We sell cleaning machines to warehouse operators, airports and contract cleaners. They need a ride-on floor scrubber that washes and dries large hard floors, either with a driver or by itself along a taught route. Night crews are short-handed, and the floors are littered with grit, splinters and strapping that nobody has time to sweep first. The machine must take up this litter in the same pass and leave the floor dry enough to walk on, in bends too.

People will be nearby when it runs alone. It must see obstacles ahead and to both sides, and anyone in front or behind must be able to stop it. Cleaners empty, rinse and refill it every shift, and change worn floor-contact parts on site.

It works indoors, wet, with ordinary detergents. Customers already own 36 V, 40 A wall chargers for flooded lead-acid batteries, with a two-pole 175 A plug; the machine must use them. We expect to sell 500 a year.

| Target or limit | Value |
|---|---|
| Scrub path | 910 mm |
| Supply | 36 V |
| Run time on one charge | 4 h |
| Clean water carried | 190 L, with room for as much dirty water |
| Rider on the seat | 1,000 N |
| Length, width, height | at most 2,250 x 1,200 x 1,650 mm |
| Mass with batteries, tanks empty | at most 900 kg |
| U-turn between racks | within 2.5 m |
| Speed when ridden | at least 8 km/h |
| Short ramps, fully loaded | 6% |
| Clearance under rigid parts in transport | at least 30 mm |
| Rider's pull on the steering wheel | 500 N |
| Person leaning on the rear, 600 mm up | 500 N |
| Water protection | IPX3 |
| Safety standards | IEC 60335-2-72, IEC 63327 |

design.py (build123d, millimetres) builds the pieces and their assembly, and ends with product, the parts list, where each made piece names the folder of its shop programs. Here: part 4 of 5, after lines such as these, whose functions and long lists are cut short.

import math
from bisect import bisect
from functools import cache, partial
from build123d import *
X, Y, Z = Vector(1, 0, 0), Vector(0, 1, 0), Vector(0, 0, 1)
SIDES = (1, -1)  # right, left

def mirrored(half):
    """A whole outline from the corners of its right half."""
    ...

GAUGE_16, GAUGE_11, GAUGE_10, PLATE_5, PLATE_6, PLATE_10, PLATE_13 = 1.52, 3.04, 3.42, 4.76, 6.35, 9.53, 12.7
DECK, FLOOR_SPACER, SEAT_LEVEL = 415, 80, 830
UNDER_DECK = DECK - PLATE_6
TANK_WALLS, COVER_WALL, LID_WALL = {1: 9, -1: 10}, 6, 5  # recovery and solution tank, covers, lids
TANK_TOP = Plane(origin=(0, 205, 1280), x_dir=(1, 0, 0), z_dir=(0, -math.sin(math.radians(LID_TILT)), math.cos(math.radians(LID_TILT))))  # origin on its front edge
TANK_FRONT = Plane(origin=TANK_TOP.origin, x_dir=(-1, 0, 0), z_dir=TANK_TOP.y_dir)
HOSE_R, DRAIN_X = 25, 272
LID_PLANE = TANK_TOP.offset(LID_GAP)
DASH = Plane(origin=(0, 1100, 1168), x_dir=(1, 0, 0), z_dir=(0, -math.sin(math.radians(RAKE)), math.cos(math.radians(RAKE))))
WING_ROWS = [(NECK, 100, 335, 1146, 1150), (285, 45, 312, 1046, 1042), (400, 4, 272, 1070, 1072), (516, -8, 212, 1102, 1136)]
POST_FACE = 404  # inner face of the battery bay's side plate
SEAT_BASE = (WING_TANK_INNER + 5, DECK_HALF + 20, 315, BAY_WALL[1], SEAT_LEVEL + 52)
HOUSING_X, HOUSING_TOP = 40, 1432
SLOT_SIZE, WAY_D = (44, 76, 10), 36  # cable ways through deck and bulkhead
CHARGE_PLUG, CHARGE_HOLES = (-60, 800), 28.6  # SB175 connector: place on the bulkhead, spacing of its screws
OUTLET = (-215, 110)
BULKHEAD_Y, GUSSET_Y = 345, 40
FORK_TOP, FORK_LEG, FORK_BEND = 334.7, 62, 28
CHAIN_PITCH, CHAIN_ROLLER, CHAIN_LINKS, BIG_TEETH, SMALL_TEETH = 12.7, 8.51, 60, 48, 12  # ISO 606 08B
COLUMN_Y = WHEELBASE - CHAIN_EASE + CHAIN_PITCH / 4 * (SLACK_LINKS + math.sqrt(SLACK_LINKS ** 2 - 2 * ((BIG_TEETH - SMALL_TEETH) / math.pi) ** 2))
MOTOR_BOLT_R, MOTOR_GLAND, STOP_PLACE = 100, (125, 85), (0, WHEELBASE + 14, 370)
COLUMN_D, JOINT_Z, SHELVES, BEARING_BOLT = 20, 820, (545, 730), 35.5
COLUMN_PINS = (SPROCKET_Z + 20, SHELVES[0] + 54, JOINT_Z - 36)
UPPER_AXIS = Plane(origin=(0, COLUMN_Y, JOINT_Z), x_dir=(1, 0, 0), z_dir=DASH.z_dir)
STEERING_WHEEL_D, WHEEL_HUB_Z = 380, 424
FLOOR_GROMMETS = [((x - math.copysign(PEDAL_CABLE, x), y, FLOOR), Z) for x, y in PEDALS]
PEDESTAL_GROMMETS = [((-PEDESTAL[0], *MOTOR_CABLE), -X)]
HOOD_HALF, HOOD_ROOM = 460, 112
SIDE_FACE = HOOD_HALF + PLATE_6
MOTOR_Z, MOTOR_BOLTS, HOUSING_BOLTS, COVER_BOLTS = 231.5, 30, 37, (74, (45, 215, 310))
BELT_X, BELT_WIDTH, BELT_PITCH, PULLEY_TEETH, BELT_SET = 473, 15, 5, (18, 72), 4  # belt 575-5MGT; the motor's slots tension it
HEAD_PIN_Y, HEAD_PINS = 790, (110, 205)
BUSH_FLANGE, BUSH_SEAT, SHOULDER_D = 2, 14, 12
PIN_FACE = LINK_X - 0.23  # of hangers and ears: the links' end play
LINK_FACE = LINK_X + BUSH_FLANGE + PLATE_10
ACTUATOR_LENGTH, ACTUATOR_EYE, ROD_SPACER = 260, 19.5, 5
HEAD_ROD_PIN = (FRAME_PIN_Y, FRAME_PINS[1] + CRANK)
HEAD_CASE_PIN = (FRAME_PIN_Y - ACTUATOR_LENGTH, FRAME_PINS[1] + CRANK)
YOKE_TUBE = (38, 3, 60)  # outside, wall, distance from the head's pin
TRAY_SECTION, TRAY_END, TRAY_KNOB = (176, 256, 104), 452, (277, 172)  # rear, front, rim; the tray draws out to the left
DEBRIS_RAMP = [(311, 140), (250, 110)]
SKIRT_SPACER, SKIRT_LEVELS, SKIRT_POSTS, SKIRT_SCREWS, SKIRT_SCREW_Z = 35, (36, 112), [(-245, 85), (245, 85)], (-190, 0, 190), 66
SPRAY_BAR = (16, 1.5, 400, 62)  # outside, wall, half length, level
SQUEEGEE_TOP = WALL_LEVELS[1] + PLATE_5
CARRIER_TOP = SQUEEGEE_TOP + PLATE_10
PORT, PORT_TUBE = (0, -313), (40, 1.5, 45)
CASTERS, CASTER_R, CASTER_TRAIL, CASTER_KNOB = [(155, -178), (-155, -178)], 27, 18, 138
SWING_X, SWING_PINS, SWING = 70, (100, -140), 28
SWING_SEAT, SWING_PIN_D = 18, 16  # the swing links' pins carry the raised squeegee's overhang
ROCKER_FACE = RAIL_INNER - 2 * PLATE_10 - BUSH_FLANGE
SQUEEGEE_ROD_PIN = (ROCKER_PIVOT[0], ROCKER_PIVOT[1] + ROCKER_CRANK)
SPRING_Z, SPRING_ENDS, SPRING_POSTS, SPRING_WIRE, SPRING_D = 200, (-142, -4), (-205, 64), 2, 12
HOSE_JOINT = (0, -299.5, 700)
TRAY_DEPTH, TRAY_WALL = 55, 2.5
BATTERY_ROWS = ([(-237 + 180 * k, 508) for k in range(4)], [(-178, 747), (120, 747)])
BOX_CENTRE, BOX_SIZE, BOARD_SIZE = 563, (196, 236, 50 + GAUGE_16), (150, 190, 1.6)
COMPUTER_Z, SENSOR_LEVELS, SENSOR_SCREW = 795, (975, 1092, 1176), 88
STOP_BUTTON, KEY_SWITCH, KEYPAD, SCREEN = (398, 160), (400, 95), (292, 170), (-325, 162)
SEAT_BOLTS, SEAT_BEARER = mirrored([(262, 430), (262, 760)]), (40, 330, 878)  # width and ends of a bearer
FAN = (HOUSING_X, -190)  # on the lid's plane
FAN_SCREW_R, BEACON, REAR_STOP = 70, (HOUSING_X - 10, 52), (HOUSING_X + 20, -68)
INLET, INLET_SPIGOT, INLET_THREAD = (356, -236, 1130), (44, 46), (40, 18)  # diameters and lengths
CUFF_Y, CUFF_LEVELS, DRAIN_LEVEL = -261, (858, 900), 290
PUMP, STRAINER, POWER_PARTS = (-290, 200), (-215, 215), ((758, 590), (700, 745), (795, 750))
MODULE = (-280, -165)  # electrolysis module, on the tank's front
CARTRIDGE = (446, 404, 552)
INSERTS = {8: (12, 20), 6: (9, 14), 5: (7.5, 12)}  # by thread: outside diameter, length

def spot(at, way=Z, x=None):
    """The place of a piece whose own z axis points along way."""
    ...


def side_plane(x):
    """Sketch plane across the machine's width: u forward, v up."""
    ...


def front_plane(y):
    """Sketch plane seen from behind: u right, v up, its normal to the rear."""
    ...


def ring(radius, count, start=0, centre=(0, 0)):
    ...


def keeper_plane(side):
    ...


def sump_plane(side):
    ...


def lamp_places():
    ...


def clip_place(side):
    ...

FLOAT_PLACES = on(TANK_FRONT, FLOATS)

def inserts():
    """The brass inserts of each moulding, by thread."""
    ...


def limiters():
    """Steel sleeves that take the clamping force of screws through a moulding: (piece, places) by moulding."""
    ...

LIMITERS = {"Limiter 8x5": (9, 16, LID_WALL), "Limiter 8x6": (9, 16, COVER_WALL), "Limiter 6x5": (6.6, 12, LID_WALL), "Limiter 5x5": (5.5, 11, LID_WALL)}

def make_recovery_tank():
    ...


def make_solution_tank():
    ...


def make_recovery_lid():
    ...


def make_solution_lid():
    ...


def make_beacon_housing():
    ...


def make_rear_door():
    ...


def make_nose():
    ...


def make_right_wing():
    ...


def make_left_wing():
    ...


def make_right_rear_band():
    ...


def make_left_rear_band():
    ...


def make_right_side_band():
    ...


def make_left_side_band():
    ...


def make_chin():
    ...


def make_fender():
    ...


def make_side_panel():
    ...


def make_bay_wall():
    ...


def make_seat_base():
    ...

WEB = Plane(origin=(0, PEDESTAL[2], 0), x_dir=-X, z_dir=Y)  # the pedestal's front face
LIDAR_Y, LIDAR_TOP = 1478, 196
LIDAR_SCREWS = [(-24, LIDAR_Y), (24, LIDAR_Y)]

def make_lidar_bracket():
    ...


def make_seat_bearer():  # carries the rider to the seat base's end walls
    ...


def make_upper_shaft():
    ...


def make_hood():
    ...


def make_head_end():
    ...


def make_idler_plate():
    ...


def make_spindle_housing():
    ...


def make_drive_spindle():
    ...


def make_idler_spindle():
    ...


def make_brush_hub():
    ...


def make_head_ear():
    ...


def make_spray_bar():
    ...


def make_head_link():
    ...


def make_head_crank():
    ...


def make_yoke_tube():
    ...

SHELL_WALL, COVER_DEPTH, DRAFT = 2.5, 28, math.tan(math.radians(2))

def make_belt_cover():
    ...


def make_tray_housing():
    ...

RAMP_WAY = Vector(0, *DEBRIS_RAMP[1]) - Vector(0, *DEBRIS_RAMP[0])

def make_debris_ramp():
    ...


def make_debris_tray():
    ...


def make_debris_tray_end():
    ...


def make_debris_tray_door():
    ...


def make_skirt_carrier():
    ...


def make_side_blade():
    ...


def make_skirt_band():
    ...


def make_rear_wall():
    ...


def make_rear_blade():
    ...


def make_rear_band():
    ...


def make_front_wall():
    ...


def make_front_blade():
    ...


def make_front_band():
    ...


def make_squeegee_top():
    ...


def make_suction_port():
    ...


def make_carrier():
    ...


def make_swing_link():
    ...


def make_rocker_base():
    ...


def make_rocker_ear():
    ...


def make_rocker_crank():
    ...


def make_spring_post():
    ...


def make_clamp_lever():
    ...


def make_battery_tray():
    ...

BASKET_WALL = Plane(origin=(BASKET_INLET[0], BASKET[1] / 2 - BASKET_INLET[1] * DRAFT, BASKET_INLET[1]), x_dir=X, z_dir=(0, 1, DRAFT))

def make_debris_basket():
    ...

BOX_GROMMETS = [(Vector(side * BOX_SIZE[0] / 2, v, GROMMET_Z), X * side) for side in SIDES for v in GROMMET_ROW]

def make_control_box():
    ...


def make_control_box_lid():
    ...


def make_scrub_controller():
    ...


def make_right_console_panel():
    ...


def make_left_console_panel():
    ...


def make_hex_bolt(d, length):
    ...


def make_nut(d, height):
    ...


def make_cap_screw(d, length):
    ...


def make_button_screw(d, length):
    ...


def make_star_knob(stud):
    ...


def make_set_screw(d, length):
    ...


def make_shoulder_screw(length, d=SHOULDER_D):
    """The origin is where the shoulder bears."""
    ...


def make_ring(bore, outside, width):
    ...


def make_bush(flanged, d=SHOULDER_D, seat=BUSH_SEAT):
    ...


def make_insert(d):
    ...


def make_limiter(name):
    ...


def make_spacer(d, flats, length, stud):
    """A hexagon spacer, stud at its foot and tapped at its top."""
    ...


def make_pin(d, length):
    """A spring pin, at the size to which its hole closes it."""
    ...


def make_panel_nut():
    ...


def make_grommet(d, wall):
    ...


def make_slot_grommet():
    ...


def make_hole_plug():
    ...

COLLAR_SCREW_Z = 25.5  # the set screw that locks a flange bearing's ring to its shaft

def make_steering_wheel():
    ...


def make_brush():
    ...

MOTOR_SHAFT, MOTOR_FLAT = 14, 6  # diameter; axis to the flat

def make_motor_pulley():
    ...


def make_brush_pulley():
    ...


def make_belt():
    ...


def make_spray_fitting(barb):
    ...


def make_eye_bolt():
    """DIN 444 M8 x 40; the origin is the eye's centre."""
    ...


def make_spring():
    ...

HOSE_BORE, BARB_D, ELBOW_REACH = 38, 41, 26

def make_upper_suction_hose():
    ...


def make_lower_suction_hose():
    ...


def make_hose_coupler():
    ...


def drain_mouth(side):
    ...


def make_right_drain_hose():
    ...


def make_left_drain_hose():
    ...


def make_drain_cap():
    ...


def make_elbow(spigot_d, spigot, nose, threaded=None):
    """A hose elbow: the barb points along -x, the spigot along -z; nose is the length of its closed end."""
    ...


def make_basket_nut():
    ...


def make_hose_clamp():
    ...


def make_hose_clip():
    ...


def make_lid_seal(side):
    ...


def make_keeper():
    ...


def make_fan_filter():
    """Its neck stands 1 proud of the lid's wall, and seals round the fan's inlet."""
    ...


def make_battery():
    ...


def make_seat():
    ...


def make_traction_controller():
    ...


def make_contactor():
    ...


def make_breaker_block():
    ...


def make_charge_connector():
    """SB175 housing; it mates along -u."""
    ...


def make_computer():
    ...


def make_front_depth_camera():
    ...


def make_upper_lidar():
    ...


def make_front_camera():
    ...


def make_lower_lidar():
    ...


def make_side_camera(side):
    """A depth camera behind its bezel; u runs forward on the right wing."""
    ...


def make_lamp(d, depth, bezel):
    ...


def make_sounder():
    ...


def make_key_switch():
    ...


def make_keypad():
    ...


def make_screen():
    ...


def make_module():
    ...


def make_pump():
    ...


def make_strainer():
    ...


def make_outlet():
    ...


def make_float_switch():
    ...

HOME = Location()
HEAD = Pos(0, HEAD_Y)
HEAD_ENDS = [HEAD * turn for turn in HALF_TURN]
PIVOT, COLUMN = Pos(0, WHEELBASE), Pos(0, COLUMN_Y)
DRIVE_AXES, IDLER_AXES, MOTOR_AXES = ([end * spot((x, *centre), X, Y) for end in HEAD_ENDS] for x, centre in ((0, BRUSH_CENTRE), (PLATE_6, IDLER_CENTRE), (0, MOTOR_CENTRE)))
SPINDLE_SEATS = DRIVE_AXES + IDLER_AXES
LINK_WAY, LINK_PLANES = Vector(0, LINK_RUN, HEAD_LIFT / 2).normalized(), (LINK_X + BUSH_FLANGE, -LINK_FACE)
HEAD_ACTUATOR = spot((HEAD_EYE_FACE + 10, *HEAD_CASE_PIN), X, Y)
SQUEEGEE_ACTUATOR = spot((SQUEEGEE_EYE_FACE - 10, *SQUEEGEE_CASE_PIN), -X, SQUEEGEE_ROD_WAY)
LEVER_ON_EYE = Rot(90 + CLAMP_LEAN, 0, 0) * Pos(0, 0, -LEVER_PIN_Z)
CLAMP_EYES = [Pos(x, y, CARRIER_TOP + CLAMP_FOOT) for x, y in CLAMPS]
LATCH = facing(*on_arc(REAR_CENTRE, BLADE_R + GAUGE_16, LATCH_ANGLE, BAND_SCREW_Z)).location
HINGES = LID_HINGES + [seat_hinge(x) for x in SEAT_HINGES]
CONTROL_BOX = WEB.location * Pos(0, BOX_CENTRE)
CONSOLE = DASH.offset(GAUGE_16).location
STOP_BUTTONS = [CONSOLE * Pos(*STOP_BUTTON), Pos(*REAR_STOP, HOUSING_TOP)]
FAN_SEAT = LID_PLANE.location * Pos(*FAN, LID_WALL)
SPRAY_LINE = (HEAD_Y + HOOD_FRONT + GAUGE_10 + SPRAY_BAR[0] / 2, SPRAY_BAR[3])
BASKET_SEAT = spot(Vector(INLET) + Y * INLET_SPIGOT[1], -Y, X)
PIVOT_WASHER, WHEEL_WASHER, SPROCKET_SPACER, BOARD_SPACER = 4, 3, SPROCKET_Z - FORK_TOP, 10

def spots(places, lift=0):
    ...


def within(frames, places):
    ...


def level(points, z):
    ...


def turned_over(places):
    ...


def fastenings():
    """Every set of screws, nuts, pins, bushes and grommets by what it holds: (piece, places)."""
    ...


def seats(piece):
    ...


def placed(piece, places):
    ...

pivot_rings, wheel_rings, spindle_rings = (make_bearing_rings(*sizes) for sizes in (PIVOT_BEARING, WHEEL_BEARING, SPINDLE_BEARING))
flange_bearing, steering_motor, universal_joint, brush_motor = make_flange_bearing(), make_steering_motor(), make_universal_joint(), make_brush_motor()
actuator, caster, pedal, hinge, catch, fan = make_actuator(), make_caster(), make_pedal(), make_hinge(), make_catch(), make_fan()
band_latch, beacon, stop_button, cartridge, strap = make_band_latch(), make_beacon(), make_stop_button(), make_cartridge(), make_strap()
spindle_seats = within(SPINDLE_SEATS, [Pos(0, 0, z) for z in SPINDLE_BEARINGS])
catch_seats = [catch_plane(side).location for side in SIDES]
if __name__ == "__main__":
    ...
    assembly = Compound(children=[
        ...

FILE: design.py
        COLUMN * Pos(0, 0, SHELVES[0]) * steering_motor[0],  # Steering motor-1
        COLUMN * Pos(0, 0, SHELVES[0]) * steering_motor[1],  # Steering motor shaft-1
        COLUMN * Pos(0, 0, JOINT_Z) * universal_joint[0],  # Lower yoke-1
        UPPER_AXIS.location * universal_joint[1],  # Joint cross-1
        spot(UPPER_AXIS.origin, -UPPER_AXIS.z_dir, UPPER_AXIS.y_dir) * universal_joint[2],  # Upper yoke-1
        UPPER_AXIS.location * make_upper_shaft(),  # Upper shaft-1
        UPPER_AXIS.offset(WHEEL_HUB_Z).location * make_steering_wheel(),  # Steering wheel-1
        *placed(make_pin(6, 32), [spot((0, COLUMN_Y, z), Y) for z in COLUMN_PINS] + [UPPER_AXIS.location * spot((0, 0, WHEEL_HUB_Z + 16), X)]),  # Spring pin

        HEAD * make_hood(),  # Hood-1
        *placed(make_head_end(), HEAD_ENDS),  # Head end
        *placed(make_head_ear(), [Pos(PIN_FACE - PLATE_10, 0), Pos(-PIN_FACE, 0)]),  # Head ear
        spot((-SPRAY_BAR[2], *SPRAY_LINE), X, Y) * make_spray_bar(),  # Spray bar-1
        spot((SPRAY_BAR[2], *SPRAY_LINE), X) * make_spray_fitting(True),  # Spray barb-1
        spot((-SPRAY_BAR[2], *SPRAY_LINE), -X) * make_spray_fitting(False),  # Spray plug-1
        *placed(make_idler_plate(), HEAD_ENDS),  # Idler plate
        *placed(make_spindle_housing(), SPINDLE_SEATS),  # Spindle housing
        *placed(spindle_rings[0], spindle_seats),  # Spindle bearing inner
        *placed(spindle_rings[1], spindle_seats),  # Spindle bearing outer
        *placed(make_drive_spindle(), DRIVE_AXES),  # Drive spindle
        *placed(make_idler_spindle(), IDLER_AXES),  # Idler spindle
        *placed(make_brush_hub(), SPINDLE_SEATS),  # Brush hub
        *placed(make_brush(), within(DRIVE_AXES, [Pos(0, 0, -PLATE_6 / 2)])),  # Brush
        *placed(brush_motor[0], within(MOTOR_AXES, [Pos(0, 0, HOOD_HALF)])),  # Brush motor
        *placed(brush_motor[1], within(MOTOR_AXES, [Pos(0, 0, HOOD_HALF)])),  # Brush motor rotor
        *placed(make_motor_pulley(), within(MOTOR_AXES, [Pos(0, 0, BELT_X)])),  # Motor pulley
        *placed(make_brush_pulley(), within(DRIVE_AXES, [Pos(0, 0, BELT_X)])),  # Brush pulley
        *placed(make_belt(), within(HEAD_ENDS, [side_plane(BELT_X).location])),  # Belt
        *placed(make_belt_cover(), within(HEAD_ENDS, [side_plane(SIDE_FACE).location])),  # Belt cover
        *placed(make_skirt_carrier(), HEAD_ENDS),  # Skirt carrier
        *placed(make_side_blade(), HEAD_ENDS),  # Side blade
        *placed(make_skirt_band(), HEAD_ENDS),  # Skirt band
        HOME * make_tray_housing(),  # Tray housing-1
        spot((0, *DEBRIS_RAMP[0]), X.cross(RAMP_WAY), X) * make_debris_ramp(),  # Debris ramp-1
        HOME * make_debris_tray(),  # Debris tray-1
        HOME * make_debris_tray_end(),  # Debris tray end-1
        HOME * make_debris_tray_door(),  # Debris tray door-1
        spot((-SIDE_FACE - GAUGE_16, *TRAY_KNOB), -X) * make_star_knob(12),  # Tray knob-1
        spot((LINK_PLANES[0], HEAD_PIN_Y, HEAD_PINS[1]), X, LINK_WAY) * make_head_crank(),  # Head crank-1
        *placed(make_head_link(), [spot((x, HEAD_PIN_Y, z), X, LINK_WAY) for x in LINK_PLANES for z in HEAD_PINS if (x, z) != (LINK_PLANES[0], HEAD_PINS[1])]),  # Head link
        spot(Vector(-LINK_PLANES[0], HEAD_PIN_Y, HEAD_PINS[1]) + LINK_WAY * YOKE_TUBE[2], X) * make_yoke_tube(),  # Yoke tube-1
        *placed(make_bush(True), seats("Bush")),  # Bush
        *placed(make_bush(False), seats("Floating bush")),  # Floating bush
        *placed(make_bush(True, SWING_PIN_D, SWING_SEAT), seats("Swing bush")),  # Swing bush
        *placed(actuator[0], [HEAD_ACTUATOR, SQUEEGEE_ACTUATOR]),  # Actuator
        *placed(actuator[1], [HEAD_ACTUATOR, SQUEEGEE_ACTUATOR]),  # Actuator rod
        *placed(make_ring(10.2, 20, ROD_SPACER), [spot((LINK_FACE, *HEAD_ROD_PIN), X), spot((ROCKER_FACE, *SQUEEGEE_ROD_PIN), -X), spot((LINK_FACE, *HEAD_CASE_PIN), X)]),  # Rod spacer

        HOME * make_rocker_base(),  # Rocker base-1
        Pos(ROCKER_FACE, 0) * make_rocker_crank(),  # Rocker crank-1
        Pos(-ROCKER_FACE - PLATE_10, 0) * make_rocker_ear(),  # Rocker ear-1
        *placed(make_swing_link(), [spot((side * SWING_X, SWING_PINS[0], CARRIER_TOP + BUSH_FLANGE), Z, -Y) for side in SIDES]),  # Swing link
        *placed(make_spring_post(), [Pos(0, y) for y in SPRING_POSTS]),  # Spring post
        spot((0, SPRING_ENDS[0], SPRING_Z), Y) * make_spring(),  # Centring spring-1
        spot((0, SPRING_POSTS[0] - 8, SPRING_Z), -Y, Z) * make_star_knob(80),  # Spring knob-1
        HOME * make_carrier(),  # Carrier-1

        *placed(make_star_knob(12), level(CASTERS, CASTER_KNOB)),  # Caster knob
        *placed(caster[0], level(CASTERS, 0)),  # Caster stem
        *placed(caster[1], level(CASTERS, 0)),  # Caster fork
        *placed(caster[2], [spot((x, y - CASTER_TRAIL, CASTER_R), X) for x, y in CASTERS]),  # Caster wheel
        *placed(make_eye_bolt(), CLAMP_EYES),  # Eye bolt
        *placed(make_clamp_lever(), within(CLAMP_EYES, [LEVER_ON_EYE])),  # Clamp lever
        *placed(make_pin(8, 45), within(CLAMP_EYES, [Rot(0, 90, 0)])),  # Clamp pin
        HOME * make_squeegee_top(),  # Squeegee top-1
        HOME * make_rear_wall(),  # Rear wall-1
        HOME * make_front_wall(),  # Front wall-1
        Pos(*PORT, SQUEEGEE_TOP) * make_suction_port(),  # Suction port-1
        HOME * make_rear_blade(),  # Rear blade-1
        HOME * make_rear_band(),  # Rear band-1
        HOME * make_front_blade(),  # Front blade-1
        HOME * make_front_band(),  # Front band-1
        LATCH * band_latch[0],  # Band latch-1
        LATCH * band_latch[1],  # Band latch lever-1

        HOME * make_recovery_tank(),  # Recovery tank-1
        HOME * make_solution_tank(),  # Solution tank-1
        HOME * make_recovery_lid(),  # Recovery lid-1
        HOME * make_solution_lid(),  # Solution lid-1
        HOME * make_beacon_housing(),  # Beacon housing-1
        HOME * make_rear_door(),  # Rear door-1
        HOME * make_nose(),  # Nose-1
        HOME * make_right_wing(),  # Right wing-1
        HOME * make_left_wing(),  # Left wing-1
        HOME * make_right_rear_band(),  # Right rear band-1
        HOME * make_left_rear_band(),  # Left rear band-1
        HOME * make_right_side_band(),  # Right side band-1
        HOME * make_left_side_band(),  # Left side band-1
        HOME * make_chin(),  # Chin-1
        HOME * make_fender(),  # Fender-1
        HOME * make_side_panel(),  # Side panel-1
        HOME * make_bay_wall(),  # Bay wall-1
        HOME * make_seat_base(),  # Seat base-1
        *placed(make_seat_bearer(), level(mirrored([(SEAT_BOLTS[0][0], 0)]), SEAT_BASE[4])),  # Seat bearer
        Pos(0, 0, SEAT_BASE[4] + PLATE_10) * make_seat(),  # Seat-1
        TANK_TOP.location * make_lid_seal(1),  # Recovery seal-1
        TANK_TOP.location * make_lid_seal(-1),  # Solution seal-1
        *placed(hinge[0], HINGES),  # Hinge
        *placed(hinge[1], HINGES),  # Hinge leaf
        *placed(catch[0], catch_seats),  # Catch
        *placed(catch[1], catch_seats),  # Catch lever
        *placed(make_keeper(), [keeper_plane(side).location for side in SIDES]),  # Keeper
        HOME * strap[0],  # Strap reel-1
        HOME * strap[1],  # Strap hook-1
        HOME * strap[2],  # Strap-1

        HOME * make_lower_suction_hose(),  # Lower suction hose-1
        spot(HOSE_JOINT) * make_hose_coupler(),  # Hose coupler-1
        HOME * make_upper_suction_hose(),  # Upper suction hose-1
        spot(INLET, -Y, X) * make_elbow(*INLET_SPIGOT, 44, INLET_THREAD),  # Inlet elbow-1
        BASKET_SEAT * BASKET_WALL.location.inverse() * make_debris_basket(),  # Debris basket-1
        BASKET_SEAT * Rot(180, 0, 0) * Pos(0, 0, SHELL_WALL) * make_basket_nut(),  # Basket nut-1
        HOME * make_right_drain_hose(),  # Right drain hose-1
        HOME * make_left_drain_hose(),  # Left drain hose-1
        *placed(make_elbow(30, ELBOW_REACH + 10, 22), [spot(sump_plane(side).offset(ELBOW_REACH).origin, sump_plane(side).z_dir, Y) for side in SIDES]),  # Drain elbow
        *placed(make_hose_clamp(), [spot(drain_mouth(side) - Y * 10, -Y, -Z) for side in SIDES]),  # Hose clamp
        *placed(make_drain_cap(), level(mirrored([(DRAIN_X, CUFF_Y)]), CUFF_LEVELS[1])),  # Drain cap
        *placed(make_hose_clip(), [Pos(clip_place(side)[0]) for side in SIDES]),  # Hose clip
        FAN_SEAT * fan[0],  # Fan-1
        FAN_SEAT * fan[1],  # Fan rotor-1
        LID_PLANE.location * Pos(*FAN) * Rot(180, 0, 0) * make_fan_filter(),  # Fan filter-1
        spot((*OUTLET, DECK), -Z) * make_outlet(),  # Outlet-1
        spot((*STRAINER, UNDER_DECK), -Z, X) * make_strainer(),  # Strainer-1
        spot((*PUMP, UNDER_DECK), -Z, X) * make_pump(),  # Pump-1
        TANK_FRONT.location * Pos(*MODULE) * make_module(),  # Electrolysis module-1
        Pos(CARTRIDGE) * cartridge[0],  # Cartridge head-1
        Pos(CARTRIDGE) * cartridge[1],  # Cartridge-1
        *placed(make_float_switch(), spots(FLOAT_PLACES)),  # Float switch

        Pos(0, 0, DECK) * make_battery_tray(),  # Battery tray-1
        *placed(make_battery(), level(BATTERY_ROWS[0], DECK + TRAY_WALL) + within(level(BATTERY_ROWS[1], DECK + TRAY_WALL), [Rot(0, 0, 90)])),  # Battery
        spot((POST_FACE, *POWER_PARTS[0]), -X, -Y) * make_traction_controller(),  # Traction controller-1
        spot((POST_FACE, *POWER_PARTS[1]), -X, -Y) * make_contactor(),  # Contactor-1
        spot((POST_FACE, *POWER_PARTS[2]), -X, -Y) * make_breaker_block(),  # Breaker block-1
        front_plane(BULKHEAD_Y).location * Pos(*CHARGE_PLUG) * make_charge_connector(),  # Charge connector-1
        CONTROL_BOX * make_control_box(),  # Control box-1
        CONTROL_BOX * Pos(0, 0, BOX_SIZE[2]) * make_control_box_lid(),  # Control box lid-1
        CONTROL_BOX * Pos(0, 0, GAUGE_16 + BOARD_SPACER) * make_scrub_controller(),  # Scrub controller-1
        *placed(make_grommet(24, 2), within([CONTROL_BOX], spots(BOX_GROMMETS)) + spots(FLOOR_GROMMETS + PEDESTAL_GROMMETS)),  # Grommet
        *placed(make_grommet(WAY_D, 3), seats("Large grommet")),  # Large grommet
        *placed(make_slot_grommet(), seats("Slot grommet")),  # Slot grommet
        *placed(make_hole_plug(), seats("Hole plug")),  # Hole plug
        WEB.location * Pos(0, COMPUTER_Z) * make_computer(),  # Navigation computer-1
        WEB.location * Pos(0, SENSOR_LEVELS[0]) * make_front_depth_camera(),  # Front depth camera-1
        WEB.location * Pos(0, SENSOR_LEVELS[1]) * make_upper_lidar(),  # Upper lidar-1
        WEB.location * Pos(0, SENSOR_LEVELS[2]) * make_front_camera(),  # Front camera-1
        HOME * make_lidar_bracket(),  # Lidar bracket-1
        Pos(0, LIDAR_Y, LIDAR_TOP) * make_lower_lidar(),  # Lower lidar-1
        spot((WING_ROWS[-1][0], 0, 0), X, Y) * make_side_camera(1),  # Right camera-1
        spot((-WING_ROWS[-1][0], 0, 0), -X, -Y) * make_side_camera(-1),  # Left camera-1
        DASH.location * make_right_console_panel(),  # Right console panel-1
        DASH.location * make_left_console_panel(),  # Left console panel-1
        *placed(stop_button[0], STOP_BUTTONS),  # Stop switch
        *placed(stop_button[1], STOP_BUTTONS),  # Stop button
        CONSOLE * Pos(*KEY_SWITCH) * make_key_switch(),  # Key switch-1
        CONSOLE * Pos(*KEYPAD) * make_keypad(),  # Keypad-1
        CONSOLE * Pos(*SCREEN) * make_screen(),  # Touch screen-1
        *placed(make_panel_nut(), turned_over(within([DASH.location], level([STOP_BUTTON, KEY_SWITCH, KEYPAD, SCREEN], 0)) + [Pos(*REAR_STOP, HOUSING_TOP - LID_WALL)])),  # Panel nut
        Pos(*BEACON, HOUSING_TOP) * beacon[0],  # Beacon-1
        Pos(*BEACON, HOUSING_TOP) * beacon[1],  # Beacon lens-1
        *placed(make_lamp(60, 40, 5), spots(lamp_places()["head"])),  # Headlamp
        spots(lamp_places()["blue"])[0] * make_lamp(76, 40, 5),  # Blue lamp-1
        *placed(make_lamp(20, 14, 4), spots(lamp_places()["turn"])),  # Turn lamp
        *placed(make_lamp(30, 16, 3), spots(lamp_places()["rear"])),  # Rear lamp
        spots(lamp_places()["sounder"])[0] * make_sounder(),  # Sounder-1

        *placed(make_hex_bolt(8, 16), seats("Bolt M8x16")),  # Bolt M8x16
        *placed(make_hex_bolt(8, 20), seats("Bolt M8x20")),  # Bolt M8x20
        *placed(make_hex_bolt(8, 25), seats("Bolt M8x25")),  # Bolt M8x25
        *placed(make_hex_bolt(8, 30), seats("Bolt M8x30")),  # Bolt M8x30
        *placed(make_hex_bolt(8, 16), seats("Thread lock bolt M8x16")),  # Thread lock bolt M8x16
        *placed(make_hex_bolt(8, 30), seats("Thread lock bolt M8x30")),  # Thread lock bolt M8x30
        *placed(make_hex_bolt(8, 80), seats("Thread lock bolt M8x80")),  # Thread lock bolt M8x80
        *placed(make_hex_bolt(10, 20), seats("Thread lock bolt M10x20")),  # Thread lock bolt M10x20
        *placed(make_hex_bolt(10, 25), seats("Thread lock bolt M10x25")),  # Thread lock bolt M10x25
        *placed(make_hex_bolt(12, 25), seats("Thread lock bolt M12x25")),  # Thread lock bolt M12x25
        *placed(make_cap_screw(6, 30), seats("Cap screw M6x30")),  # Cap screw M6x30
        *placed(make_cap_screw(8, 12), seats("Cap screw M8x12")),  # Cap screw M8x12
        *placed(make_cap_screw(8, 50), seats("Cap screw M8x50")),  # Cap screw M8x50
        *placed(make_cap_screw(10, 40), seats("Cap screw M10x40")),  # Cap screw M10x40
        *placed(make_button_screw(4, 6), seats("Screw M4x6")),  # Screw M4x6
        *placed(make_button_screw(5, 8), seats("Screw M5x8")),  # Screw M5x8
        *placed(make_button_screw(5, 10), seats("Screw M5x10")),  # Screw M5x10
        *placed(make_button_screw(5, 12), seats("Screw M5x12")),  # Screw M5x12
        *placed(make_button_screw(6, 10), seats("Screw M6x10")),  # Screw M6x10
        *placed(make_button_screw(6, 12), seats("Screw M6x12")),  # Screw M6x12
        *placed(make_button_screw(6, 16), seats("Screw M6x16")),  # Screw M6x16
        *placed(make_button_screw(8, 16), seats("Screw M8x16")),  # Screw M8x16
        *placed(make_set_screw(5, 6), seats("Set screw M5x6")),  # Set screw M5x6
        *placed(make_shoulder_screw(12), seats("Shoulder screw 12x12")),  # Shoulder screw 12x12
        *placed(make_shoulder_screw(16), seats("Shoulder screw 12x16")),  # Shoulder screw 12x16
        *placed(make_shoulder_screw(20), seats("Shoulder screw 12x20")),  # Shoulder screw 12x20
        *placed(make_shoulder_screw(25), seats("Shoulder screw 12x25")),  # Shoulder screw 12x25
        *placed(make_shoulder_screw(40), seats("Shoulder screw 12x40")),  # Shoulder screw 12x40
        *placed(make_shoulder_screw(12, SWING_PIN_D), seats("Shoulder screw 16x12")),  # Shoulder screw 16x12
        *placed(make_nut(8, 6.8), seats("Nut M8")),  # Nut M8
        *placed(make_nut(10, 8.4), seats("Nut M10")),  # Nut M10
        *placed(make_nut(12, 6), seats("Thin nut M12")),  # Thin nut M12
        *placed(make_nut(8, 6.5), seats("Weld nut")),  # Weld nut
        *placed(make_pin(6, 50), seats("Spindle pin")),  # Spindle pin
        *placed(make_insert(8), seats("Insert M8")),  # Insert M8
        *placed(make_insert(6), seats("Insert M6")),  # Insert M6
        *placed(make_insert(5), seats("Insert M5")),  # Insert M5
        *placed(make_limiter("Limiter 8x5"), seats("Limiter 8x5")),  # Limiter 8x5
        *placed(make_limiter("Limiter 8x6"), seats("Limiter 8x6")),  # Limiter 8x6
        *placed(make_limiter("Limiter 6x5"), seats("Limiter 6x5")),  # Limiter 6x5
        *placed(make_limiter("Limiter 5x5"), seats("Limiter 5x5")),  # Limiter 5x5
        *placed(make_spacer(4, 7, BOARD_SPACER, 6), seats("Board spacer")),  # Board spacer
        *placed(make_spacer(4, 7, BOX_SIZE[2] - GAUGE_16, 6), seats("Lid spacer")),  # Lid spacer
        *placed(make_spacer(8, 13, FLOOR_SPACER, 6), seats("Floor spacer")),  # Floor spacer
        *placed(make_spacer(8, 13, SKIRT_SPACER, 6), seats("Skirt spacer")),  # Skirt spacer
    ])


# ---------------------------------------------------------------- parts list

STEEL, STAINLESS = "mild steel S235", "stainless steel 304"
TEAL, GREY, CHARCOAL, BLACK, YELLOW, RED = "#17656e plastic", "#77787a plastic", "#3a3c3f plastic", "black plastic", "#f0b400 plastic", "#b8262c rubber"
FRAME_PAINT, SILVER_PAINT, BLACK_PAINT, ZINC = "#55575a paint", "#a4a6a8 paint", "black paint", "zinc steel"

FRAME_PIECES = ["Deck", "Rail", "Axle tube", "Stub axle", "Axle plate", "Right guard cheek", "Left guard cheek", "Gusset", "Head hanger", "Head actuator lug", "Squeegee actuator lug",
                "Rocker hanger", "Steering stop", "Bulkhead", "Bay plate", "Pedestal", "Shelf", "Dash bracket"]
WELDED = FRAME_PIECES + ["Front guard skirt", "Front guard top", "Guard hanger", "Fork", "Pivot shaft", "Hood", "Head end", "Head ear", "Tray housing", "Debris ramp", "Head crank", "Head link", "Yoke tube",
                         "Rocker base", "Rocker crank", "Rocker ear", "Spring post", "Carrier"]
HEAD_PIECES = ["Hood", "Head end", "Head ear", "Tray housing", "Debris ramp", "Head crank", "Head link", "Yoke tube", "Idler plate", "Skirt carrier"]
AXLE_PIECES = ["Fork", "Pivot shaft", "Stub axle"]
MADE = {(STEEL, FRAME_PAINT): [name for name in WELDED if name not in HEAD_PIECES + AXLE_PIECES + ["Carrier", "Spring post"]]
                              + ["Guard hoop", "Roller bracket", "Floor", "Flap bracket", "Swing link", "Lidar bracket", "Seat bearer", "Control box", "Control box lid"],
        ("structural steel S355", FRAME_PAINT): AXLE_PIECES,
        (STEEL, SILVER_PAINT): ["Carrier", "Spring post"],
        (STEEL, BLACK_PAINT): HEAD_PIECES + ["Right console panel", "Left console panel"],
        (STEEL, ZINC): ["Pivot housing", "Sensor bridge"],
        ("steel C45", ZINC): ["Steering sprocket", "Upper shaft"],
        ("alloy steel 42CrMo4", ZINC): ["Column"],
        ("aluminium 6061-T6", "aluminium"): ["Spindle housing", "Brush hub"],
        (STAINLESS, "stainless steel"): ["Drive spindle", "Idler spindle", "Spray bar", "Skirt band", "Debris tray", "Debris tray end", "Debris tray door",
                                         "Squeegee top", "Rear wall", "Front wall", "Suction port", "Rear band", "Front band"],
        ("rubber NR", RED): ["Rear blade", "Front blade", "Side blade", "Wheel flap"],
        ("HDPE", TEAL): ["Recovery tank", "Solution tank", "Rear door", "Nose", "Right wing", "Left wing", "Fender", "Side panel", "Bay wall"],
        ("HDPE", GREY): ["Recovery lid", "Solution lid", "Right rear band", "Left rear band", "Right side band", "Left side band", "Chin", "Seat base"],
        ("HDPE", CHARCOAL): ["Beacon housing"],
        ("HDPE", BLACK): ["Battery tray"],
        ("ABS", BLACK): ["Belt cover"],
        ("PP", YELLOW): ["Debris basket"],
        ("PA6-GF30", YELLOW): ["Clamp lever"],
        ("FR4", "green"): ["Scrub controller"]}
PITCHES = {4: 0.7, 5: 0.8, 6: 1, 8: 1.25, 10: 1.5, 12: 1.75, 22: 1.5, 40: 1.5}


def thread(male, d, start, end, at=(0, 0)):
    """A thread along z."""
    return {"male": male, "d": d, "pitch": PITCHES[d], "from": [*at, start], "to": [*at, end]}


def radial_thread(d, outer, inner, z):
    return {"male": False, "d": d, "pitch": PITCHES[d], "from": [0, -outer, z], "to": [0, -inner, z]}


def bought(name, material, finish, grams, *threads):
    return {"bought": name, "material": material, "finish": finish, "grams": grams} | ({"threads": list(threads)} if threads else {})


def unit(name, **parts):
    """A bought unit of several parts: piece=(material, finish, grams, threads...)."""
    return {piece.replace("_", " "): bought(name, *sizes) for piece, sizes in parts.items()}


def spacer(d, length, stud, grams):
    return bought(f"hexagon spacer M{d} x {length}, male-female", "steel", ZINC, grams, thread(True, d, 0, -stud), thread(False, d, length, length - min(2.5 * d, length - 2)))


def knob(stud, words=""):
    return bought(f"star knob 63 with stud M8 x {stud}{words}", "PP", YELLOW, 28 + stud // 3, thread(True, 8, 0, -stud))


def parts_list():
    standards = {"Bolt": "ISO4017", "Thread lock bolt": "ISO4017", "Cap screw": "ISO4762", "Screw": "ISO7380", "Set screw": "ISO4026", "Nut": "ISO4032", "Thin nut": "ISO4035"}
    kinds = {name.rpartition(" ")[::2] for name, _ in fastenings().values()}
    pieces = {name: {"folder": name.lower().replace(" ", "_"), "material": material, "finish": finish} for (material, finish), names in MADE.items() for name in names}
    pieces |= {f"{kind} {size}": {"bought": f"{standards[kind]} {size}"} for kind, size in sorted(kinds) if kind in standards}
    pieces |= {f"Shoulder screw 12x{length}": bought(f"ISO 7379 shoulder screw 12 x {length}, M10 with thread-lock patch", "steel", "blackened steel", 26 + length, thread(True, 10, 0, -16))
               for length in (12, 16, 20, 25, 40)}
    pieces["Shoulder screw 16x12"] = bought("ISO 7379 shoulder screw 16 x 12, M12 with thread-lock patch", "steel", "blackened steel", 70, thread(True, 12, 0, -18))
    pieces |= {f"Insert M{d}": bought(f"closed-end knurled brass insert M{d} x {length}", "brass", "brass", 2 * d - 7, thread(False, d, 0, 2 - length)) for d, (_, length) in INSERTS.items()}
    pieces |= {name: bought("knurled compression limiter {} x {} x {}".format(*sizes), "steel", ZINC, 2) for name, sizes in LIMITERS.items()}
    pieces |= {f"{name} bearing {part}": {"bought": f"BEARING {number}"} for name, number in (("Wheel", 6205), ("Spindle", 6004)) for part in ("inner", "outer")}
    for name, parts in {
        "ball bearing 6208-2RS, 40 x 80 x 18": dict(Pivot_bearing_inner=("steel", "steel", 130), Pivot_bearing_outer=("steel", "steel", 240)),
        "two-bolt flange bearing, 20 bore": dict(Flange_bearing=("cast iron", BLACK_PAINT, 300), Flange_bearing_ring=("steel", "steel", 80, radial_thread(5, 14.5, COLUMN_D / 2, COLLAR_SCREW_Z))),
        "motor wheel 36 V 1200 W, brushless, 20:1 planetary gearbox, encoder and spring-applied brake":
            dict(Drive_motor=("steel", BLACK_PAINT, 24000, *[thread(False, 10, FORK_LEG, FORK_LEG - 10, p) for p in ring(MOTOR_BOLT_R, 6)]), Drive_wheel=("cast iron", BLACK_PAINT, 8000)),
        "hollow-shaft geared servo motor 36 V 120 W, 20 N m, back-drivable, with encoder and CAN driver": dict(Steering_motor=("aluminium", BLACK_PAINT, 2600), Steering_motor_shaft=("steel", "steel", 250)),
        "universal joint, 20 bore": dict(Lower_yoke=("steel", "blackened steel", 250), Joint_cross=("steel", "steel", 50), Upper_yoke=("steel", "blackened steel", 250)),
        "brush motor 36 V 750 W, 2000 rpm, with overload breaker": dict(Brush_motor=("steel", BLACK_PAINT, 6800, *[thread(False, 6, 0, -14, p) for p in ring(MOTOR_BOLTS, 4, 45)]), Brush_motor_rotor=("steel", "steel", 3200)),
        "linear actuator 36 V 60 W, 2200 N, 50 stroke, self-locking, with spring tube, end switches and potentiometer": dict(Actuator=("aluminium", BLACK_PAINT, 1700), Actuator_rod=("steel", "chrome", 350)),
        "swivel castor 54, stem M12": dict(Caster_stem=("steel", ZINC, 70, thread(True, 12, 2 * CASTER_R + 16, CASTER_KNOB), thread(False, 8, CASTER_KNOB, CASTER_KNOB - 16)),
                                           Caster_fork=("steel", ZINC, 90), Caster_wheel=("polyurethane", GREY, 55)),
        "floor pedal with return spring and Hall sensor 3.3 V": dict(Pedal_base=("aluminium", BLACK_PAINT, 450), Pedal=("PA6", BLACK, 250)),
        "adjustable torque hinge, 10 N m, with stop": dict(Hinge=("stainless steel", "stainless steel", 120), Hinge_leaf=("stainless steel", "stainless steel", 60)),
        "over-centre draw latch": dict(Catch=("stainless steel", "stainless steel", 35), Catch_lever=("stainless steel", "stainless steel", 22), Keeper=("stainless steel", "stainless steel", 8)),
        "band toggle latch": dict(Band_latch=("stainless steel", "stainless steel", 60), Band_latch_lever=("PP", YELLOW, 8)),
        "vacuum fan motor 36 V 600 W, three stages, with overload breaker": dict(Fan=("steel", ZINC, 2200), Fan_rotor=("steel", "aluminium", 900)),
        "LED beacon 36 V 5 W": dict(Beacon=("ABS", BLACK, 70), Beacon_lens=("PC", "#ff9a10 plastic", 80)),
        "emergency stop button, 22 mm, two NC contacts 36 V 6 A": dict(Stop_switch=("PA6", YELLOW, 45, thread(True, 22, 0, -16)), Stop_button=("PA6", "#c8201e plastic", 15)),
        "retractable barrier strap, 48 wide": dict(Strap_reel=("ABS", BLACK, 90), Strap_hook=("ABS", BLACK, 20), Strap=("fabric", "#e8c010 fabric", 45)),
        "water conditioning cartridge with head": dict(Cartridge_head=("PP", BLACK, 60), Cartridge=("PP", "white plastic", 350)),
    }.items():
        pieces |= unit(name, **parts)
    return pieces | {
        "Sensor magnet": {"bought": "MAGNET 10x3"},
        "Board spacer": spacer(4, BOARD_SPACER, 6, 3),
        "Lid spacer": spacer(4, 50, 6, 16),
        "Floor spacer": spacer(8, FLOOR_SPACER, 6, 85),
        "Skirt spacer": spacer(8, SKIRT_SPACER, 6, 35),
        "Panel nut": bought("panel nut M22 x 1.5", "PA6", BLACK, 2, thread(False, 22, 0, 4)),
        "Spring pin": bought("ISO 8752 spring pin 6 x 32", "spring steel", "blackened steel", 5),
        "Spindle pin": bought("ISO 8752 spring pin 6 x 50", "stainless steel", "stainless steel", 7),
        "Weld nut": bought("DIN 929 weld nut M8", "stainless steel", "stainless steel", 5, thread(False, 8, 0, 6.5)),
        "Tray knob": knob(12),
        "Caster knob": knob(12, " and thread-lock patch"),
        "Spring knob": knob(80),
        "Clamp pin": bought("ISO 8752 spring pin 8 x 45", "stainless steel", "stainless steel", 12),
        "Eye bolt": bought("DIN 444 eye bolt M8 x 40", "stainless steel", "stainless steel", 22, thread(True, 8, -18, -40)),
        "Bush": bought("flanged plain bush 12 x 14 x 11.5, steel-backed PTFE", "steel", "steel", 6),
        "Floating bush": bought("plain bush 12 x 14 x 9.5, steel-backed PTFE", "steel", "steel", 3),
        "Swing bush": bought("flanged plain bush 16 x 18 x 11.5, steel-backed PTFE", "steel", "steel", 9),
        "Wheel spacer": bought("bearing spacer 25 x 31 x 35", "steel", "steel", 70),
        "Pivot spacer": bought("bearing spacer 40 x 48 x 54", "steel", "steel", 230),
        "Sprocket spacer": bought("spacer sleeve 9 x 16 x 12", "steel", ZINC, 13),
        "Rod spacer": bought("hardened spacer washer 10 x 20 x 5, 45 HRC", "steel", ZINC, 9),
        "Wheel washer": bought("DIN 9021 washer M10, 30 x 3", "steel", ZINC, 14),
        "Pivot washer": bought("shaft end washer 13 x 50 x 4", "steel", ZINC, 57),
        "Rear wheel": bought("cast wheel centre 240 x 96 for two 6205 bearings", "cast iron", BLACK_PAINT, 7500),
        "Tyre": bought("press-on solid tyre 310 x 100, non-marking", "polyurethane", "#a9a48a rubber", 4200),
        "Hub cap": bought("hub cap 52", "PP", BLACK, 10),
        "Roller": bought("bumper roller 90 x 25, 12 bore", "polyurethane", "#4a4c4f plastic", 150),
        "Hoop plug": bought("ribbed tube plug 32 x 2", "TPE", BLACK, 4),
        "Latch pin": bought("ball lock pin 8 x 50 with ring", "stainless steel", "stainless steel", 40),
        "Reflector": bought("red reflector cap 34, stud M5", "acrylic", "#c8202e plastic", 14, thread(True, 5, 0, -PLATE_5)),
        "Stop sleeve": bought("spacer sleeve 10.5 x 18 x 24", "steel", ZINC, 32),
        "Chain": bought(f"roller chain ISO 606 08B-1, {CHAIN_LINKS} links", "steel", "blackened steel", 530),
        "Small sprocket": bought(f"sprocket 08B-1, {SMALL_TEETH} teeth, 20 bore", "steel", "blackened steel", 160),
        "Steering wheel": bought("steering wheel 380, 20 bore", "polyurethane", BLACK, 1300),
        "Angle sensor": bought("magnetic angle sensor 3.3 V 0.1 W", "PA6", BLACK, 20),
        "Spray barb": bought("push-in hose barb 13 to 10", "PP", BLACK, 3),
        "Spray plug": bought("EPDM tube plug 13", "rubber", "black rubber", 2),
        "Brush": bought("cylindrical scrub brush 205 x 910, polypropylene bristles", "PP", "#26282b plastic", 5200),
        "Motor pulley": bought(f"flanged timing pulley 5MGT, {PULLEY_TEETH[0]} teeth, 14 bore", "steel", "blackened steel", 50, radial_thread(5, 12.5, MOTOR_SHAFT / 2, BELT_WIDTH / 2)),
        "Brush pulley": bought(f"timing pulley 5MGT, {PULLEY_TEETH[1]} teeth, 20 bore, cross-drilled 6", "aluminium", "aluminium", 400),
        "Belt": bought("timing belt 575-5MGT, 15 wide", "rubber", "black rubber", 40),
        "Centring spring": bought("extension spring 2 x 12, free length 120, ends screwed on M8", "stainless steel", "stainless steel", 70),
        "Seat": bought("vinyl seat with seat switch", "foam", "#1c1c1e plastic", 9000),
        "Recovery seal": bought("foam edge seal, recovery tank", "foam", "black rubber", 60),
        "Solution seal": bought("foam edge seal, solution tank", "foam", "black rubber", 40),
        "Lower suction hose": bought("ribbed suction hose 38 bore with cuffs, lower", "TPE", "#151515 rubber", 450),
        "Upper suction hose": bought("ribbed suction hose 38 bore with cuffs, upper", "TPE", "#151515 rubber", 350),
        "Right drain hose": bought("ribbed drain hose 38 bore with cuffs, recovery tank", "TPE", "#151515 rubber", 350),
        "Left drain hose": bought("ribbed drain hose 38 bore with cuffs, solution tank", "TPE", "#151515 rubber", 350),
        "Hose coupler": bought("hose coupler 38", "PP", BLACK, 12),
        "Inlet elbow": bought("weld-in tank inlet elbow 38 with M40 x 1.5 end", "HDPE", TEAL, 70, thread(True, INLET_THREAD[0], -INLET_SPIGOT[1], -INLET_SPIGOT[1] - INLET_THREAD[1])),
        "Basket nut": bought("ribbed back nut M40 x 1.5", "PP", BLACK, 8, thread(False, INLET_THREAD[0], 0, 14)),
        "Hose clamp": bought("worm-drive hose clamp 40 to 60", "stainless steel", "stainless steel", 25),
        "Drain elbow": bought("weld-in tank outlet elbow 38 to 30", "HDPE", BLACK, 50),
        "Drain cap": bought("drain hose plug 38", "PP", "#151515 plastic", 130),
        "Hose clip": bought("spring hose clip 54", "stainless spring steel", "blackened steel", 30),
        "Fan filter": bought("fan inlet filter 96 with a rubber neck", "rubber", "white plastic", 80),
        "Outlet": bought("spin-weld tank outlet 22 with barb 13", "HDPE", BLACK, 8),
        "Strainer": bought("in-line strainer with solenoid valve 36 V 8 W", "PP", BLACK, 350),
        "Pump": bought("diaphragm pump 36 V 60 W, 6 L/min", "PP", BLACK, 1500),
        "Electrolysis module": bought("water electrolysis module 36 V 100 W", "ABS", CHARCOAL, 2500),
        "Float switch": bought("float switch 36 V 0.5 A, in a rubber bung 16", "rubber", BLACK, 25),
        "Battery": bought("flooded lead-acid battery 6 V 360 Ah, BCI group 902", "PP", "#6e2a24 plastic", 49000),
        "Traction controller": bought("AC traction controller 36 V 200 A", "aluminium", BLACK_PAINT, 1700),
        "Contactor": bought("sealed main contactor 36 V 150 A, coil 12 W", "PA6", BLACK, 600),
        "Breaker block": bought("main fuse 150 A with circuit breakers 36 V", "PA6", BLACK, 450),
        "Grommet": bought("cable grommet 24", "rubber", "black rubber", 3),
        "Large grommet": bought("cable grommet 36", "rubber", "black rubber", 6),
        "Slot grommet": bought("edge grommet for a slot 44 x 76", "rubber", "black rubber", 8),
        "Hole plug": bought("hole plug 14", "TPE", CHARCOAL, 1),
        "Charge connector": bought("battery connector SB175, 36 V 175 A, grey", "PC", GREY, 150),
        "Navigation computer": bought("navigation computer 36 V 60 W with cellular link", "aluminium", BLACK_PAINT, 2300),
        "Front depth camera": bought("depth camera 12 V 6 W", "ABS", BLACK, 700),
        "Upper lidar": bought("2D lidar 12 V 4 W, slanted", "ABS", BLACK, 450),
        "Front camera": bought("front camera 12 V 3 W", "ABS", BLACK, 300),
        "Lower lidar": bought("2D lidar 12 V 4 W", "ABS", BLACK, 250, *[thread(False, 6, 0, -12, (x, 0)) for x, _ in LIDAR_SCREWS]),
        "Right camera": bought("side depth camera 12 V 4 W with bezel, right", "ABS", BLACK, 180),
        "Left camera": bought("side depth camera 12 V 4 W with bezel, left", "ABS", BLACK, 180),
        "Key switch": bought("key switch 22 mm, 36 V 6 A", "zinc", "chrome", 60, thread(True, 22, 0, -16)),
        "Keypad": bought("membrane keypad 12 V 1 W, CAN", "ABS", CHARCOAL, 120, thread(True, 22, 0, -16)),
        "Touch screen": bought("touch screen 7 inch, 12 V 6 W", "ABS", BLACK, 420, thread(True, 22, 0, -16)),
        "Headlamp": bought("LED headlamp 60, 36 V 5 W, in a rubber grommet", "rubber", "white plastic", 110),
        "Blue lamp": bought("blue LED spot 76, 36 V 6 W, in a rubber grommet", "rubber", "#2a58c8 plastic", 160),
        "Turn lamp": bought("LED marker 20, 36 V 1 W, in a rubber grommet", "rubber", "#ff9a10 plastic", 10),
        "Rear lamp": bought("LED marker 30, 36 V 1 W, in a rubber grommet", "rubber", "#ff9a10 plastic", 16),
        "Sounder": bought("sounder 50, 36 V 3 W, in a rubber grommet", "rubber", BLACK, 60),
    }


# ---------------------------------------------------------------- bodies, joins and order of assembly

def copies(piece, *numbers):
    return [f"{piece}-{k}" for k in numbers]


def one(*pieces):
    return [f"{piece}-1" for piece in pieces]


def nth(k, *pieces):
    return [f"{piece}-{k}" for piece in pieces]


@cache
def numbered():
    """The copies of each set of screws: (name, place)."""
    counts, named = {}, {}
    for key, (piece, places) in fastenings().items():
        first = counts.get(piece, 0)
        named[key], counts[piece] = [(f"{piece}-{first + k}", place) for k, place in enumerate(places, 1)], first + len(places)
    return named


def screws(*keys):
    return [name for key in keys for name, _ in numbered()[key]]


def inserts_of(*hosts):
    return [key for host in hosts for key in (*[f"M{d} inserts {host}" for d in INSERTS], f"limiters {host}") if key in numbered()]


def xyz(vector):
    return [round(size, 4) + 0.0 for size in Vector(vector)]


def way_of(place):
    return Plane(place).z_dir


def put(names, way=None, travel=0, **words):
    return {"put": [names] if isinstance(names, str) else names} | ({"from": xyz(way), "travel": travel} if way else {}) | words


def each(names, way, travel):
    return [put(name, way, travel) for name in names]


def led(names, *moves):
    """Put along several straight moves, given from its place outward."""
    return put(names, path=[xyz(move) for move in moves])


def drive(*keys, travel=32, then=()):
    """Screws go in along their axes, those that point one way in one step."""
    ways = {}
    for name, place in (copy for key in keys for copy in numbered()[key]):
        ways.setdefault(tuple(xyz(way_of(place))), []).append(name)
    return [led(names, Vector(way) * travel, *then) if then else put(names, way, travel) for way, names in ways.items()]


def aside(name, steps):
    return {"group": name, "steps": steps}


def bearing(kind, k):
    return nth(k, f"{kind} bearing inner", f"{kind} bearing outer")


def moulding(name, *steps, travel=32):
    """A moulding with its inserts and fittings, built aside."""
    return aside(name, [put(f"{name}-1"), *drive(*inserts_of(f"{name}-1"), travel=travel), *steps])


def with_inserts(*hosts):
    return [*hosts, *screws(*inserts_of(*hosts))]


def hinge_side(part, numbers, leaf):
    return copies(part, *numbers) + screws(*[f"{leaf} leaf {k}" for k in numbers])


def with_bushes(*hosts):
    return [*hosts, *screws(*[f"bushes {host}" for host in hosts])]


def bushed(host):
    """A link's bushes go in from the side of their flanges."""
    return put(screws(f"bushes {host}"), -way_of(numbered()[f"bushes {host}"][0][1]), 20)


def bodies():
    moving = {
        "fork": one("Fork", "Pivot shaft", "Drive motor", "Pivot spacer", "Pivot washer", "Sensor magnet", "Steering sprocket", "Stop sleeve") + copies("Pivot bearing inner", 1, 2)
                + copies("Sprocket spacer", 1, 2, 3, 4) + screws("drive motor", "pivot", "sprocket", "stop sleeve", "stop nut"),
        "drive wheel": ["Drive wheel-1", "Tyre-3"],
        "column": one("Column", "Small sprocket", "Steering motor shaft", "Lower yoke") + copies("Flange bearing ring", 1, 2) + copies("Spring pin", 1, 2, 3) + screws("column collars"),
        "cross": one("Joint cross"),
        "steering wheel": one("Upper yoke", "Upper shaft", "Steering wheel") + ["Flange bearing ring-3", "Spring pin-4"] + screws("dash collar"),
        "yoke": with_bushes("Head crank-1", "Head link-3") + one("Yoke tube", "Rod spacer") + screws("head rod"),
        "right link": with_bushes("Head link-1"),
        "left link": with_bushes("Head link-2"),
        "head": one("Hood", "Spray bar", "Spray barb", "Spray plug", "Tray housing", "Debris ramp", "Debris tray", "Debris tray end", "Debris tray door", "Tray knob")
                + copies("Spindle housing", 1, 2, 3, 4) + copies("Spindle bearing outer", *range(1, 9)) + screws("links to head", "yoke to head", "skirt spacers"),
        "rocker": with_bushes("Rocker crank-1", "Rocker ear-1") + ["Rocker base-1", "Spring post-2", "Rod spacer-2"] + screws("links to rocker", "squeegee rod", "spring"),
        "right swing link": with_bushes("Swing link-1"),
        "left swing link": with_bushes("Swing link-2"),
        "squeegee": one("Carrier", "Spring post", "Spring knob", "Squeegee top", "Rear wall", "Front wall", "Suction port", "Rear blade", "Rear band", "Front blade", "Front band", "Band latch", "Band latch lever")
                    + screws("links to carrier", "rear blade", "front blade", "band latch", "tip rollers", "tip roller nuts", "clamp nuts", "caster lock nuts", "spring lock nut"),
        "fan rotor": one("Fan rotor"),
        "guard hoop": one("Guard hoop") + copies("Hoop plug", 1, 2),
        "latch pin": one("Latch pin"),
        "recovery lid": with_inserts("Recovery lid-1", "Beacon housing-1") + one("Fan", "Fan filter", "Beacon", "Beacon lens", "Sounder", "Keeper") + copies("Rear lamp", 1, 2) + nth(2, "Stop switch", "Stop button")
                        + ["Panel nut-5"] + hinge_side("Hinge leaf", (1, 2), "moving") + screws("fan", "beacon housing", "housing plugs", "beacon", "right keeper"),
        "solution lid": with_inserts("Solution lid-1") + ["Keeper-2"] + hinge_side("Hinge leaf", (3,), "moving") + screws("left keeper"),
        "seat": with_inserts("Seat base-1") + one("Seat") + copies("Seat bearer", 1, 2) + hinge_side("Hinge leaf", (4, 5), "moving") + screws("seat"),
    }
    for k, hand in enumerate(("right", "left"), 1):
        brush, lift = ("front", "rear")[k - 1], ("head", "squeegee")[k - 1]
        moving["head"] += nth(k, "Head end", "Head ear", "Idler plate", "Brush motor", "Belt", "Belt cover", "Skirt carrier", "Side blade", "Skirt band")
        moving["head"] += screws(*[f"{key} {k}" for key in ("brush motor", "drive housing", "idler housing", "idler plate", "belt cover", "skirt", "skirt blade")])
        moving["squeegee"] += nth(k, "Caster stem", "Caster knob", "Eye bolt", "Clamp lever", "Clamp pin")
        moving |= {f"{hand} wheel": nth(k, "Rear wheel", "Tyre", "Hub cap") + copies("Wheel bearing outer", 2 * k - 1, 2 * k),
                   f"{brush} brush": nth(k, "Brush", "Drive spindle", "Brush pulley") + [f"Idler spindle-{3 - k}"] + copies("Brush hub", k, 5 - k)
                                     + copies("Spindle bearing inner", 2 * k - 1, 2 * k, 9 - 2 * k, 10 - 2 * k) + screws(f"drive hub {k}", f"idler hub {3 - k}", f"brush pulley {k}"),
                   f"{brush} brush rotor": nth(k, "Brush motor rotor", "Motor pulley") + screws(f"motor pulley {k}"),
                   f"{lift} actuator": nth(k, "Actuator"), f"{lift} rod": nth(k, "Actuator rod"),
                   f"{hand} caster fork": nth(k, "Caster fork"), f"{hand} caster wheel": nth(k, "Caster wheel"),
                   f"{hand} corner roller": nth(k, "Roller"), f"{hand} tip roller": nth(k + 2, "Roller"),
                   f"{hand} pedal": nth(k, "Pedal"), f"{hand} catch": nth(k, "Catch lever")}
    return {"frame": one("Deck")} | moving


def joins():
    pairs = lambda how, host, names: [[name, host, how] for name in names]
    # Inserts and limiters are knurled and set in hot, so that the wall flows round them
    found = [[name, host, "press"] for hosts in (*inserts().values(), limiters()) for host in hosts for name in screws(*inserts_of(host))]
    found = [list(join) for join in dict.fromkeys(map(tuple, found))]
    found += pairs("weld", "Deck-1", one("Head actuator lug", "Squeegee actuator lug", "Bulkhead", "Bay plate", "Pedestal"))
    for k, hand in enumerate(("Right", "Left"), 1):
        found += pairs("weld", "Deck-1", nth(k, "Rail", "Axle plate", "Gusset", "Head hanger")) + pairs("weld", f"Rail-{k}", nth(k, "Gusset", "Rocker hanger", "Steering stop"))
        found += pairs("weld", f"Axle plate-{k}", ["Axle tube-1", f"{hand} guard cheek-1", f"Gusset-{k}"]) + pairs("weld", "Hood-1", nth(k, "Head end", "Head ear"))
        found += [[f"{a}-{k}", f"{b}-1", "weld"] for a, b in (("Stub axle", "Axle tube"), ("Shelf", "Pedestal"), ("Guard hanger", "Front guard top"), ("Head end", "Debris ramp"), ("Weld nut", "Squeegee top"))]
        for key, spindle in (("drive hub", "Drive"), ("idler hub", "Idler"), ("brush pulley", "Drive")):
            found += pairs("press", f"{spindle} spindle-{k}", screws(f"{key} {k}"))
        found += pairs("press", f"Rear wheel-{k}", nth(k, "Tyre", "Hub cap") + copies("Wheel bearing outer", 2 * k - 1, 2 * k))
        found += pairs("press", f"Drive spindle-{k}", copies("Spindle bearing inner", 2 * k - 1, 2 * k)) + pairs("press", f"Idler spindle-{k}", copies("Spindle bearing inner", 2 * k + 3, 2 * k + 4))
        found += [[f"Pivot bearing outer-{k}", "Pivot housing-1", "press"], [f"Clamp pin-{k}", f"Eye bolt-{k}", "press"], [f"Headlamp-{k}", "Chin-1", "press"], [f"Turn lamp-{k}", f"{hand} wing-1", "press"],
                  [f"Rear lamp-{k}", "Beacon housing-1", "press"], [f"Hoop plug-{k}", "Guard hoop-1", "press"], *pairs("clamp", f"{hand} drain hose-1", nth(k, "Hose clip", "Hose clamp"))]
        tank = ("Recovery", "Solution")[k - 1]
        found += pairs("press", f"{tank} tank-1", nth(k, "Float switch") + one(f"{tank} seal")) + pairs("weld", f"{tank} tank-1", nth(k, "Drain elbow")) + pairs("press", f"{hand} drain hose-1", nth(k, "Drain elbow", "Drain cap"))
    found += [[f"Spindle bearing outer-{k}", f"Spindle housing-{(k + 1) // 2}", "press"] for k in range(1, 9)]
    found += [[name, key.removeprefix("bushes "), "press"] for key in numbered() if key.startswith("bushes ") for name in screws(key)]
    found += [[f"Spring pin-{k}", host, "press"] for k, host in enumerate(["Column-1"] * 3 + ["Upper shaft-1"], 1)]
    found += pairs("weld", "Yoke tube-1", ["Head crank-1", "Head link-3"]) + pairs("weld", "Rocker base-1", one("Rocker crank", "Rocker ear") + ["Spring post-2"])
    found += pairs("weld", "Squeegee top-1", one("Rear wall", "Front wall", "Suction port")) + pairs("press", "Spray bar-1", one("Spray barb", "Spray plug"))
    found += pairs("press", "Upper suction hose-1", one("Hose coupler", "Inlet elbow")) + pairs("press", "Lower suction hose-1", one("Hose coupler", "Suction port"))
    found += pairs("rests", "Battery tray-1", copies("Battery", *range(1, 7))) + pairs("press", "Control box-1", copies("Grommet", *range(1, 9)))
    found += pairs("press", "Floor-1", copies("Grommet", 9, 10)) + pairs("press", "Pedestal-1", copies("Grommet", 11))
    found += pairs("press", "Deck-1", screws("deck grommets", "slot grommets")) + pairs("press", "Bulkhead-1", screws("bulkhead grommets"))
    found += pairs("press", "Beacon housing-1", screws("housing plugs")) + pairs("weld", "Debris tray-1", one("Debris tray end", "Debris tray door"))
    return found + [[f"{a}-1", f"{b}-1", how] for a, b, how in (
        ("Front guard top", "Front guard skirt", "weld"), ("Pivot shaft", "Fork", "weld"), ("Spray bar", "Hood", "weld"), ("Spring post", "Carrier", "weld"), ("Battery tray", "Deck", "rests"),
        ("Dash bracket", "Pedestal", "weld"), ("Inlet elbow", "Recovery tank", "weld"), ("Tray housing", "Hood", "weld"), ("Outlet", "Solution tank", "weld"), ("Fan filter", "Recovery lid", "press"),
        ("Sounder", "Beacon housing", "press"), ("Beacon lens", "Beacon", "press"), ("Blue lamp", "Nose", "press"))] + [["Tyre-3", "Drive wheel-1", "press"], ["Sensor magnet-1", *screws("pivot"), "glue"]]


def frame_steps():
    steps = [put("Deck-1"), put(copies("Rail", 1, 2) + copies("Axle plate", 1, 2) + copies("Head hanger", 1, 2) + one("Head actuator lug", "Squeegee actuator lug"), -Z, 320),
             put(copies("Gusset", 1, 2) + copies("Rocker hanger", 1, 2) + copies("Steering stop", 1, 2), -Z, 320), put("Axle tube-1", X, 850)]
    for k, (side, hand) in enumerate(zip(SIDES, ("Right", "Left")), 1):
        steps.append(put([f"Stub axle-{k}", f"{hand} guard cheek-1"], X * side, 120))
    return steps + [put(one("Bulkhead", "Bay plate", "Pedestal"), Z, 100), put(copies("Shelf", 1, 2), -Y, 140), put("Dash bracket-1", Z, 80)]

def running_gear_steps():
    steps = []
    for k, side in enumerate(SIDES, 1):
        steps += [aside(f"wheel {k}", [put(f"Rear wheel-{k}"), put(f"Tyre-{k}", X * side, 110), put(bearing("Wheel", 2 * k - 1), X * -side, 40), put(f"Wheel spacer-{k}", X * side, 90), put(bearing("Wheel", 2 * k), X * side, 45)]),
                  put(f"@wheel {k}", X * side, 130), put(f"Wheel washer-{k}", X * side, 40)]
    rake = UPPER_AXIS.z_dir
    return steps + [
        *drive("rear wheels"), put("Hub cap-1", X, 30), put("Hub cap-2", -X, 30),
        aside("pivot", [put("Pivot housing-1"), put(bearing("Pivot", 1), -Z, 30), put("Pivot spacer-1", Z, 90), put(bearing("Pivot", 2), Z, 30)]), put("@pivot", -Z, 160), *drive("pivot housing"),
        aside("motor wheel", [put(one("Drive motor", "Drive wheel")), put("Tyre-3", -X, 110)]),
        aside("sprocket", [put("Steering sprocket-1"), put("Stop sleeve-1", Z, 20), *drive("stop sleeve", travel=50), *drive("stop nut")]),
        aside("fork", [put("Fork-1"), put("Pivot shaft-1", Z, 30), put(copies("Sprocket spacer", 1, 2, 3, 4), Z, 30), put("@sprocket", Z, 130), *drive("sprocket"),
                       put("@motor wheel", -X, 290), *drive("drive motor")]),
        put("@fork", -Z, 460), put("Pivot washer-1", Z, 30), *drive("pivot"), put("Sensor magnet-1", Z, 20), put("Sensor bridge-1", Z, 80), *drive("sensor bridge"), put("Angle sensor-1", Z, 20), *drive("angle sensor"),
        *[led(nth(k, "Flange bearing", "Flange bearing ring"), Z * 85, Y * -130) for k in (1, 2)], *drive("column bearings", travel=90, then=[Y * -130]),
        led(one("Steering motor", "Steering motor shaft"), Z * 2, Y * -160), *drive("steering motor", travel=55),
        put("Column-1", Z, 480), *drive("column collars", travel=30, then=[Z * 80, Y * -130]), put("Small sprocket-1", -Z, 40), put("Spring pin-1", Y, 45), put("Spring pin-2", -Y, 130), put("Chain-1", in_place="wound"),
        led(one("Lower yoke", "Joint cross", "Upper yoke"), Z * 50, Y * -130), put("Spring pin-3", -Y, 130)]
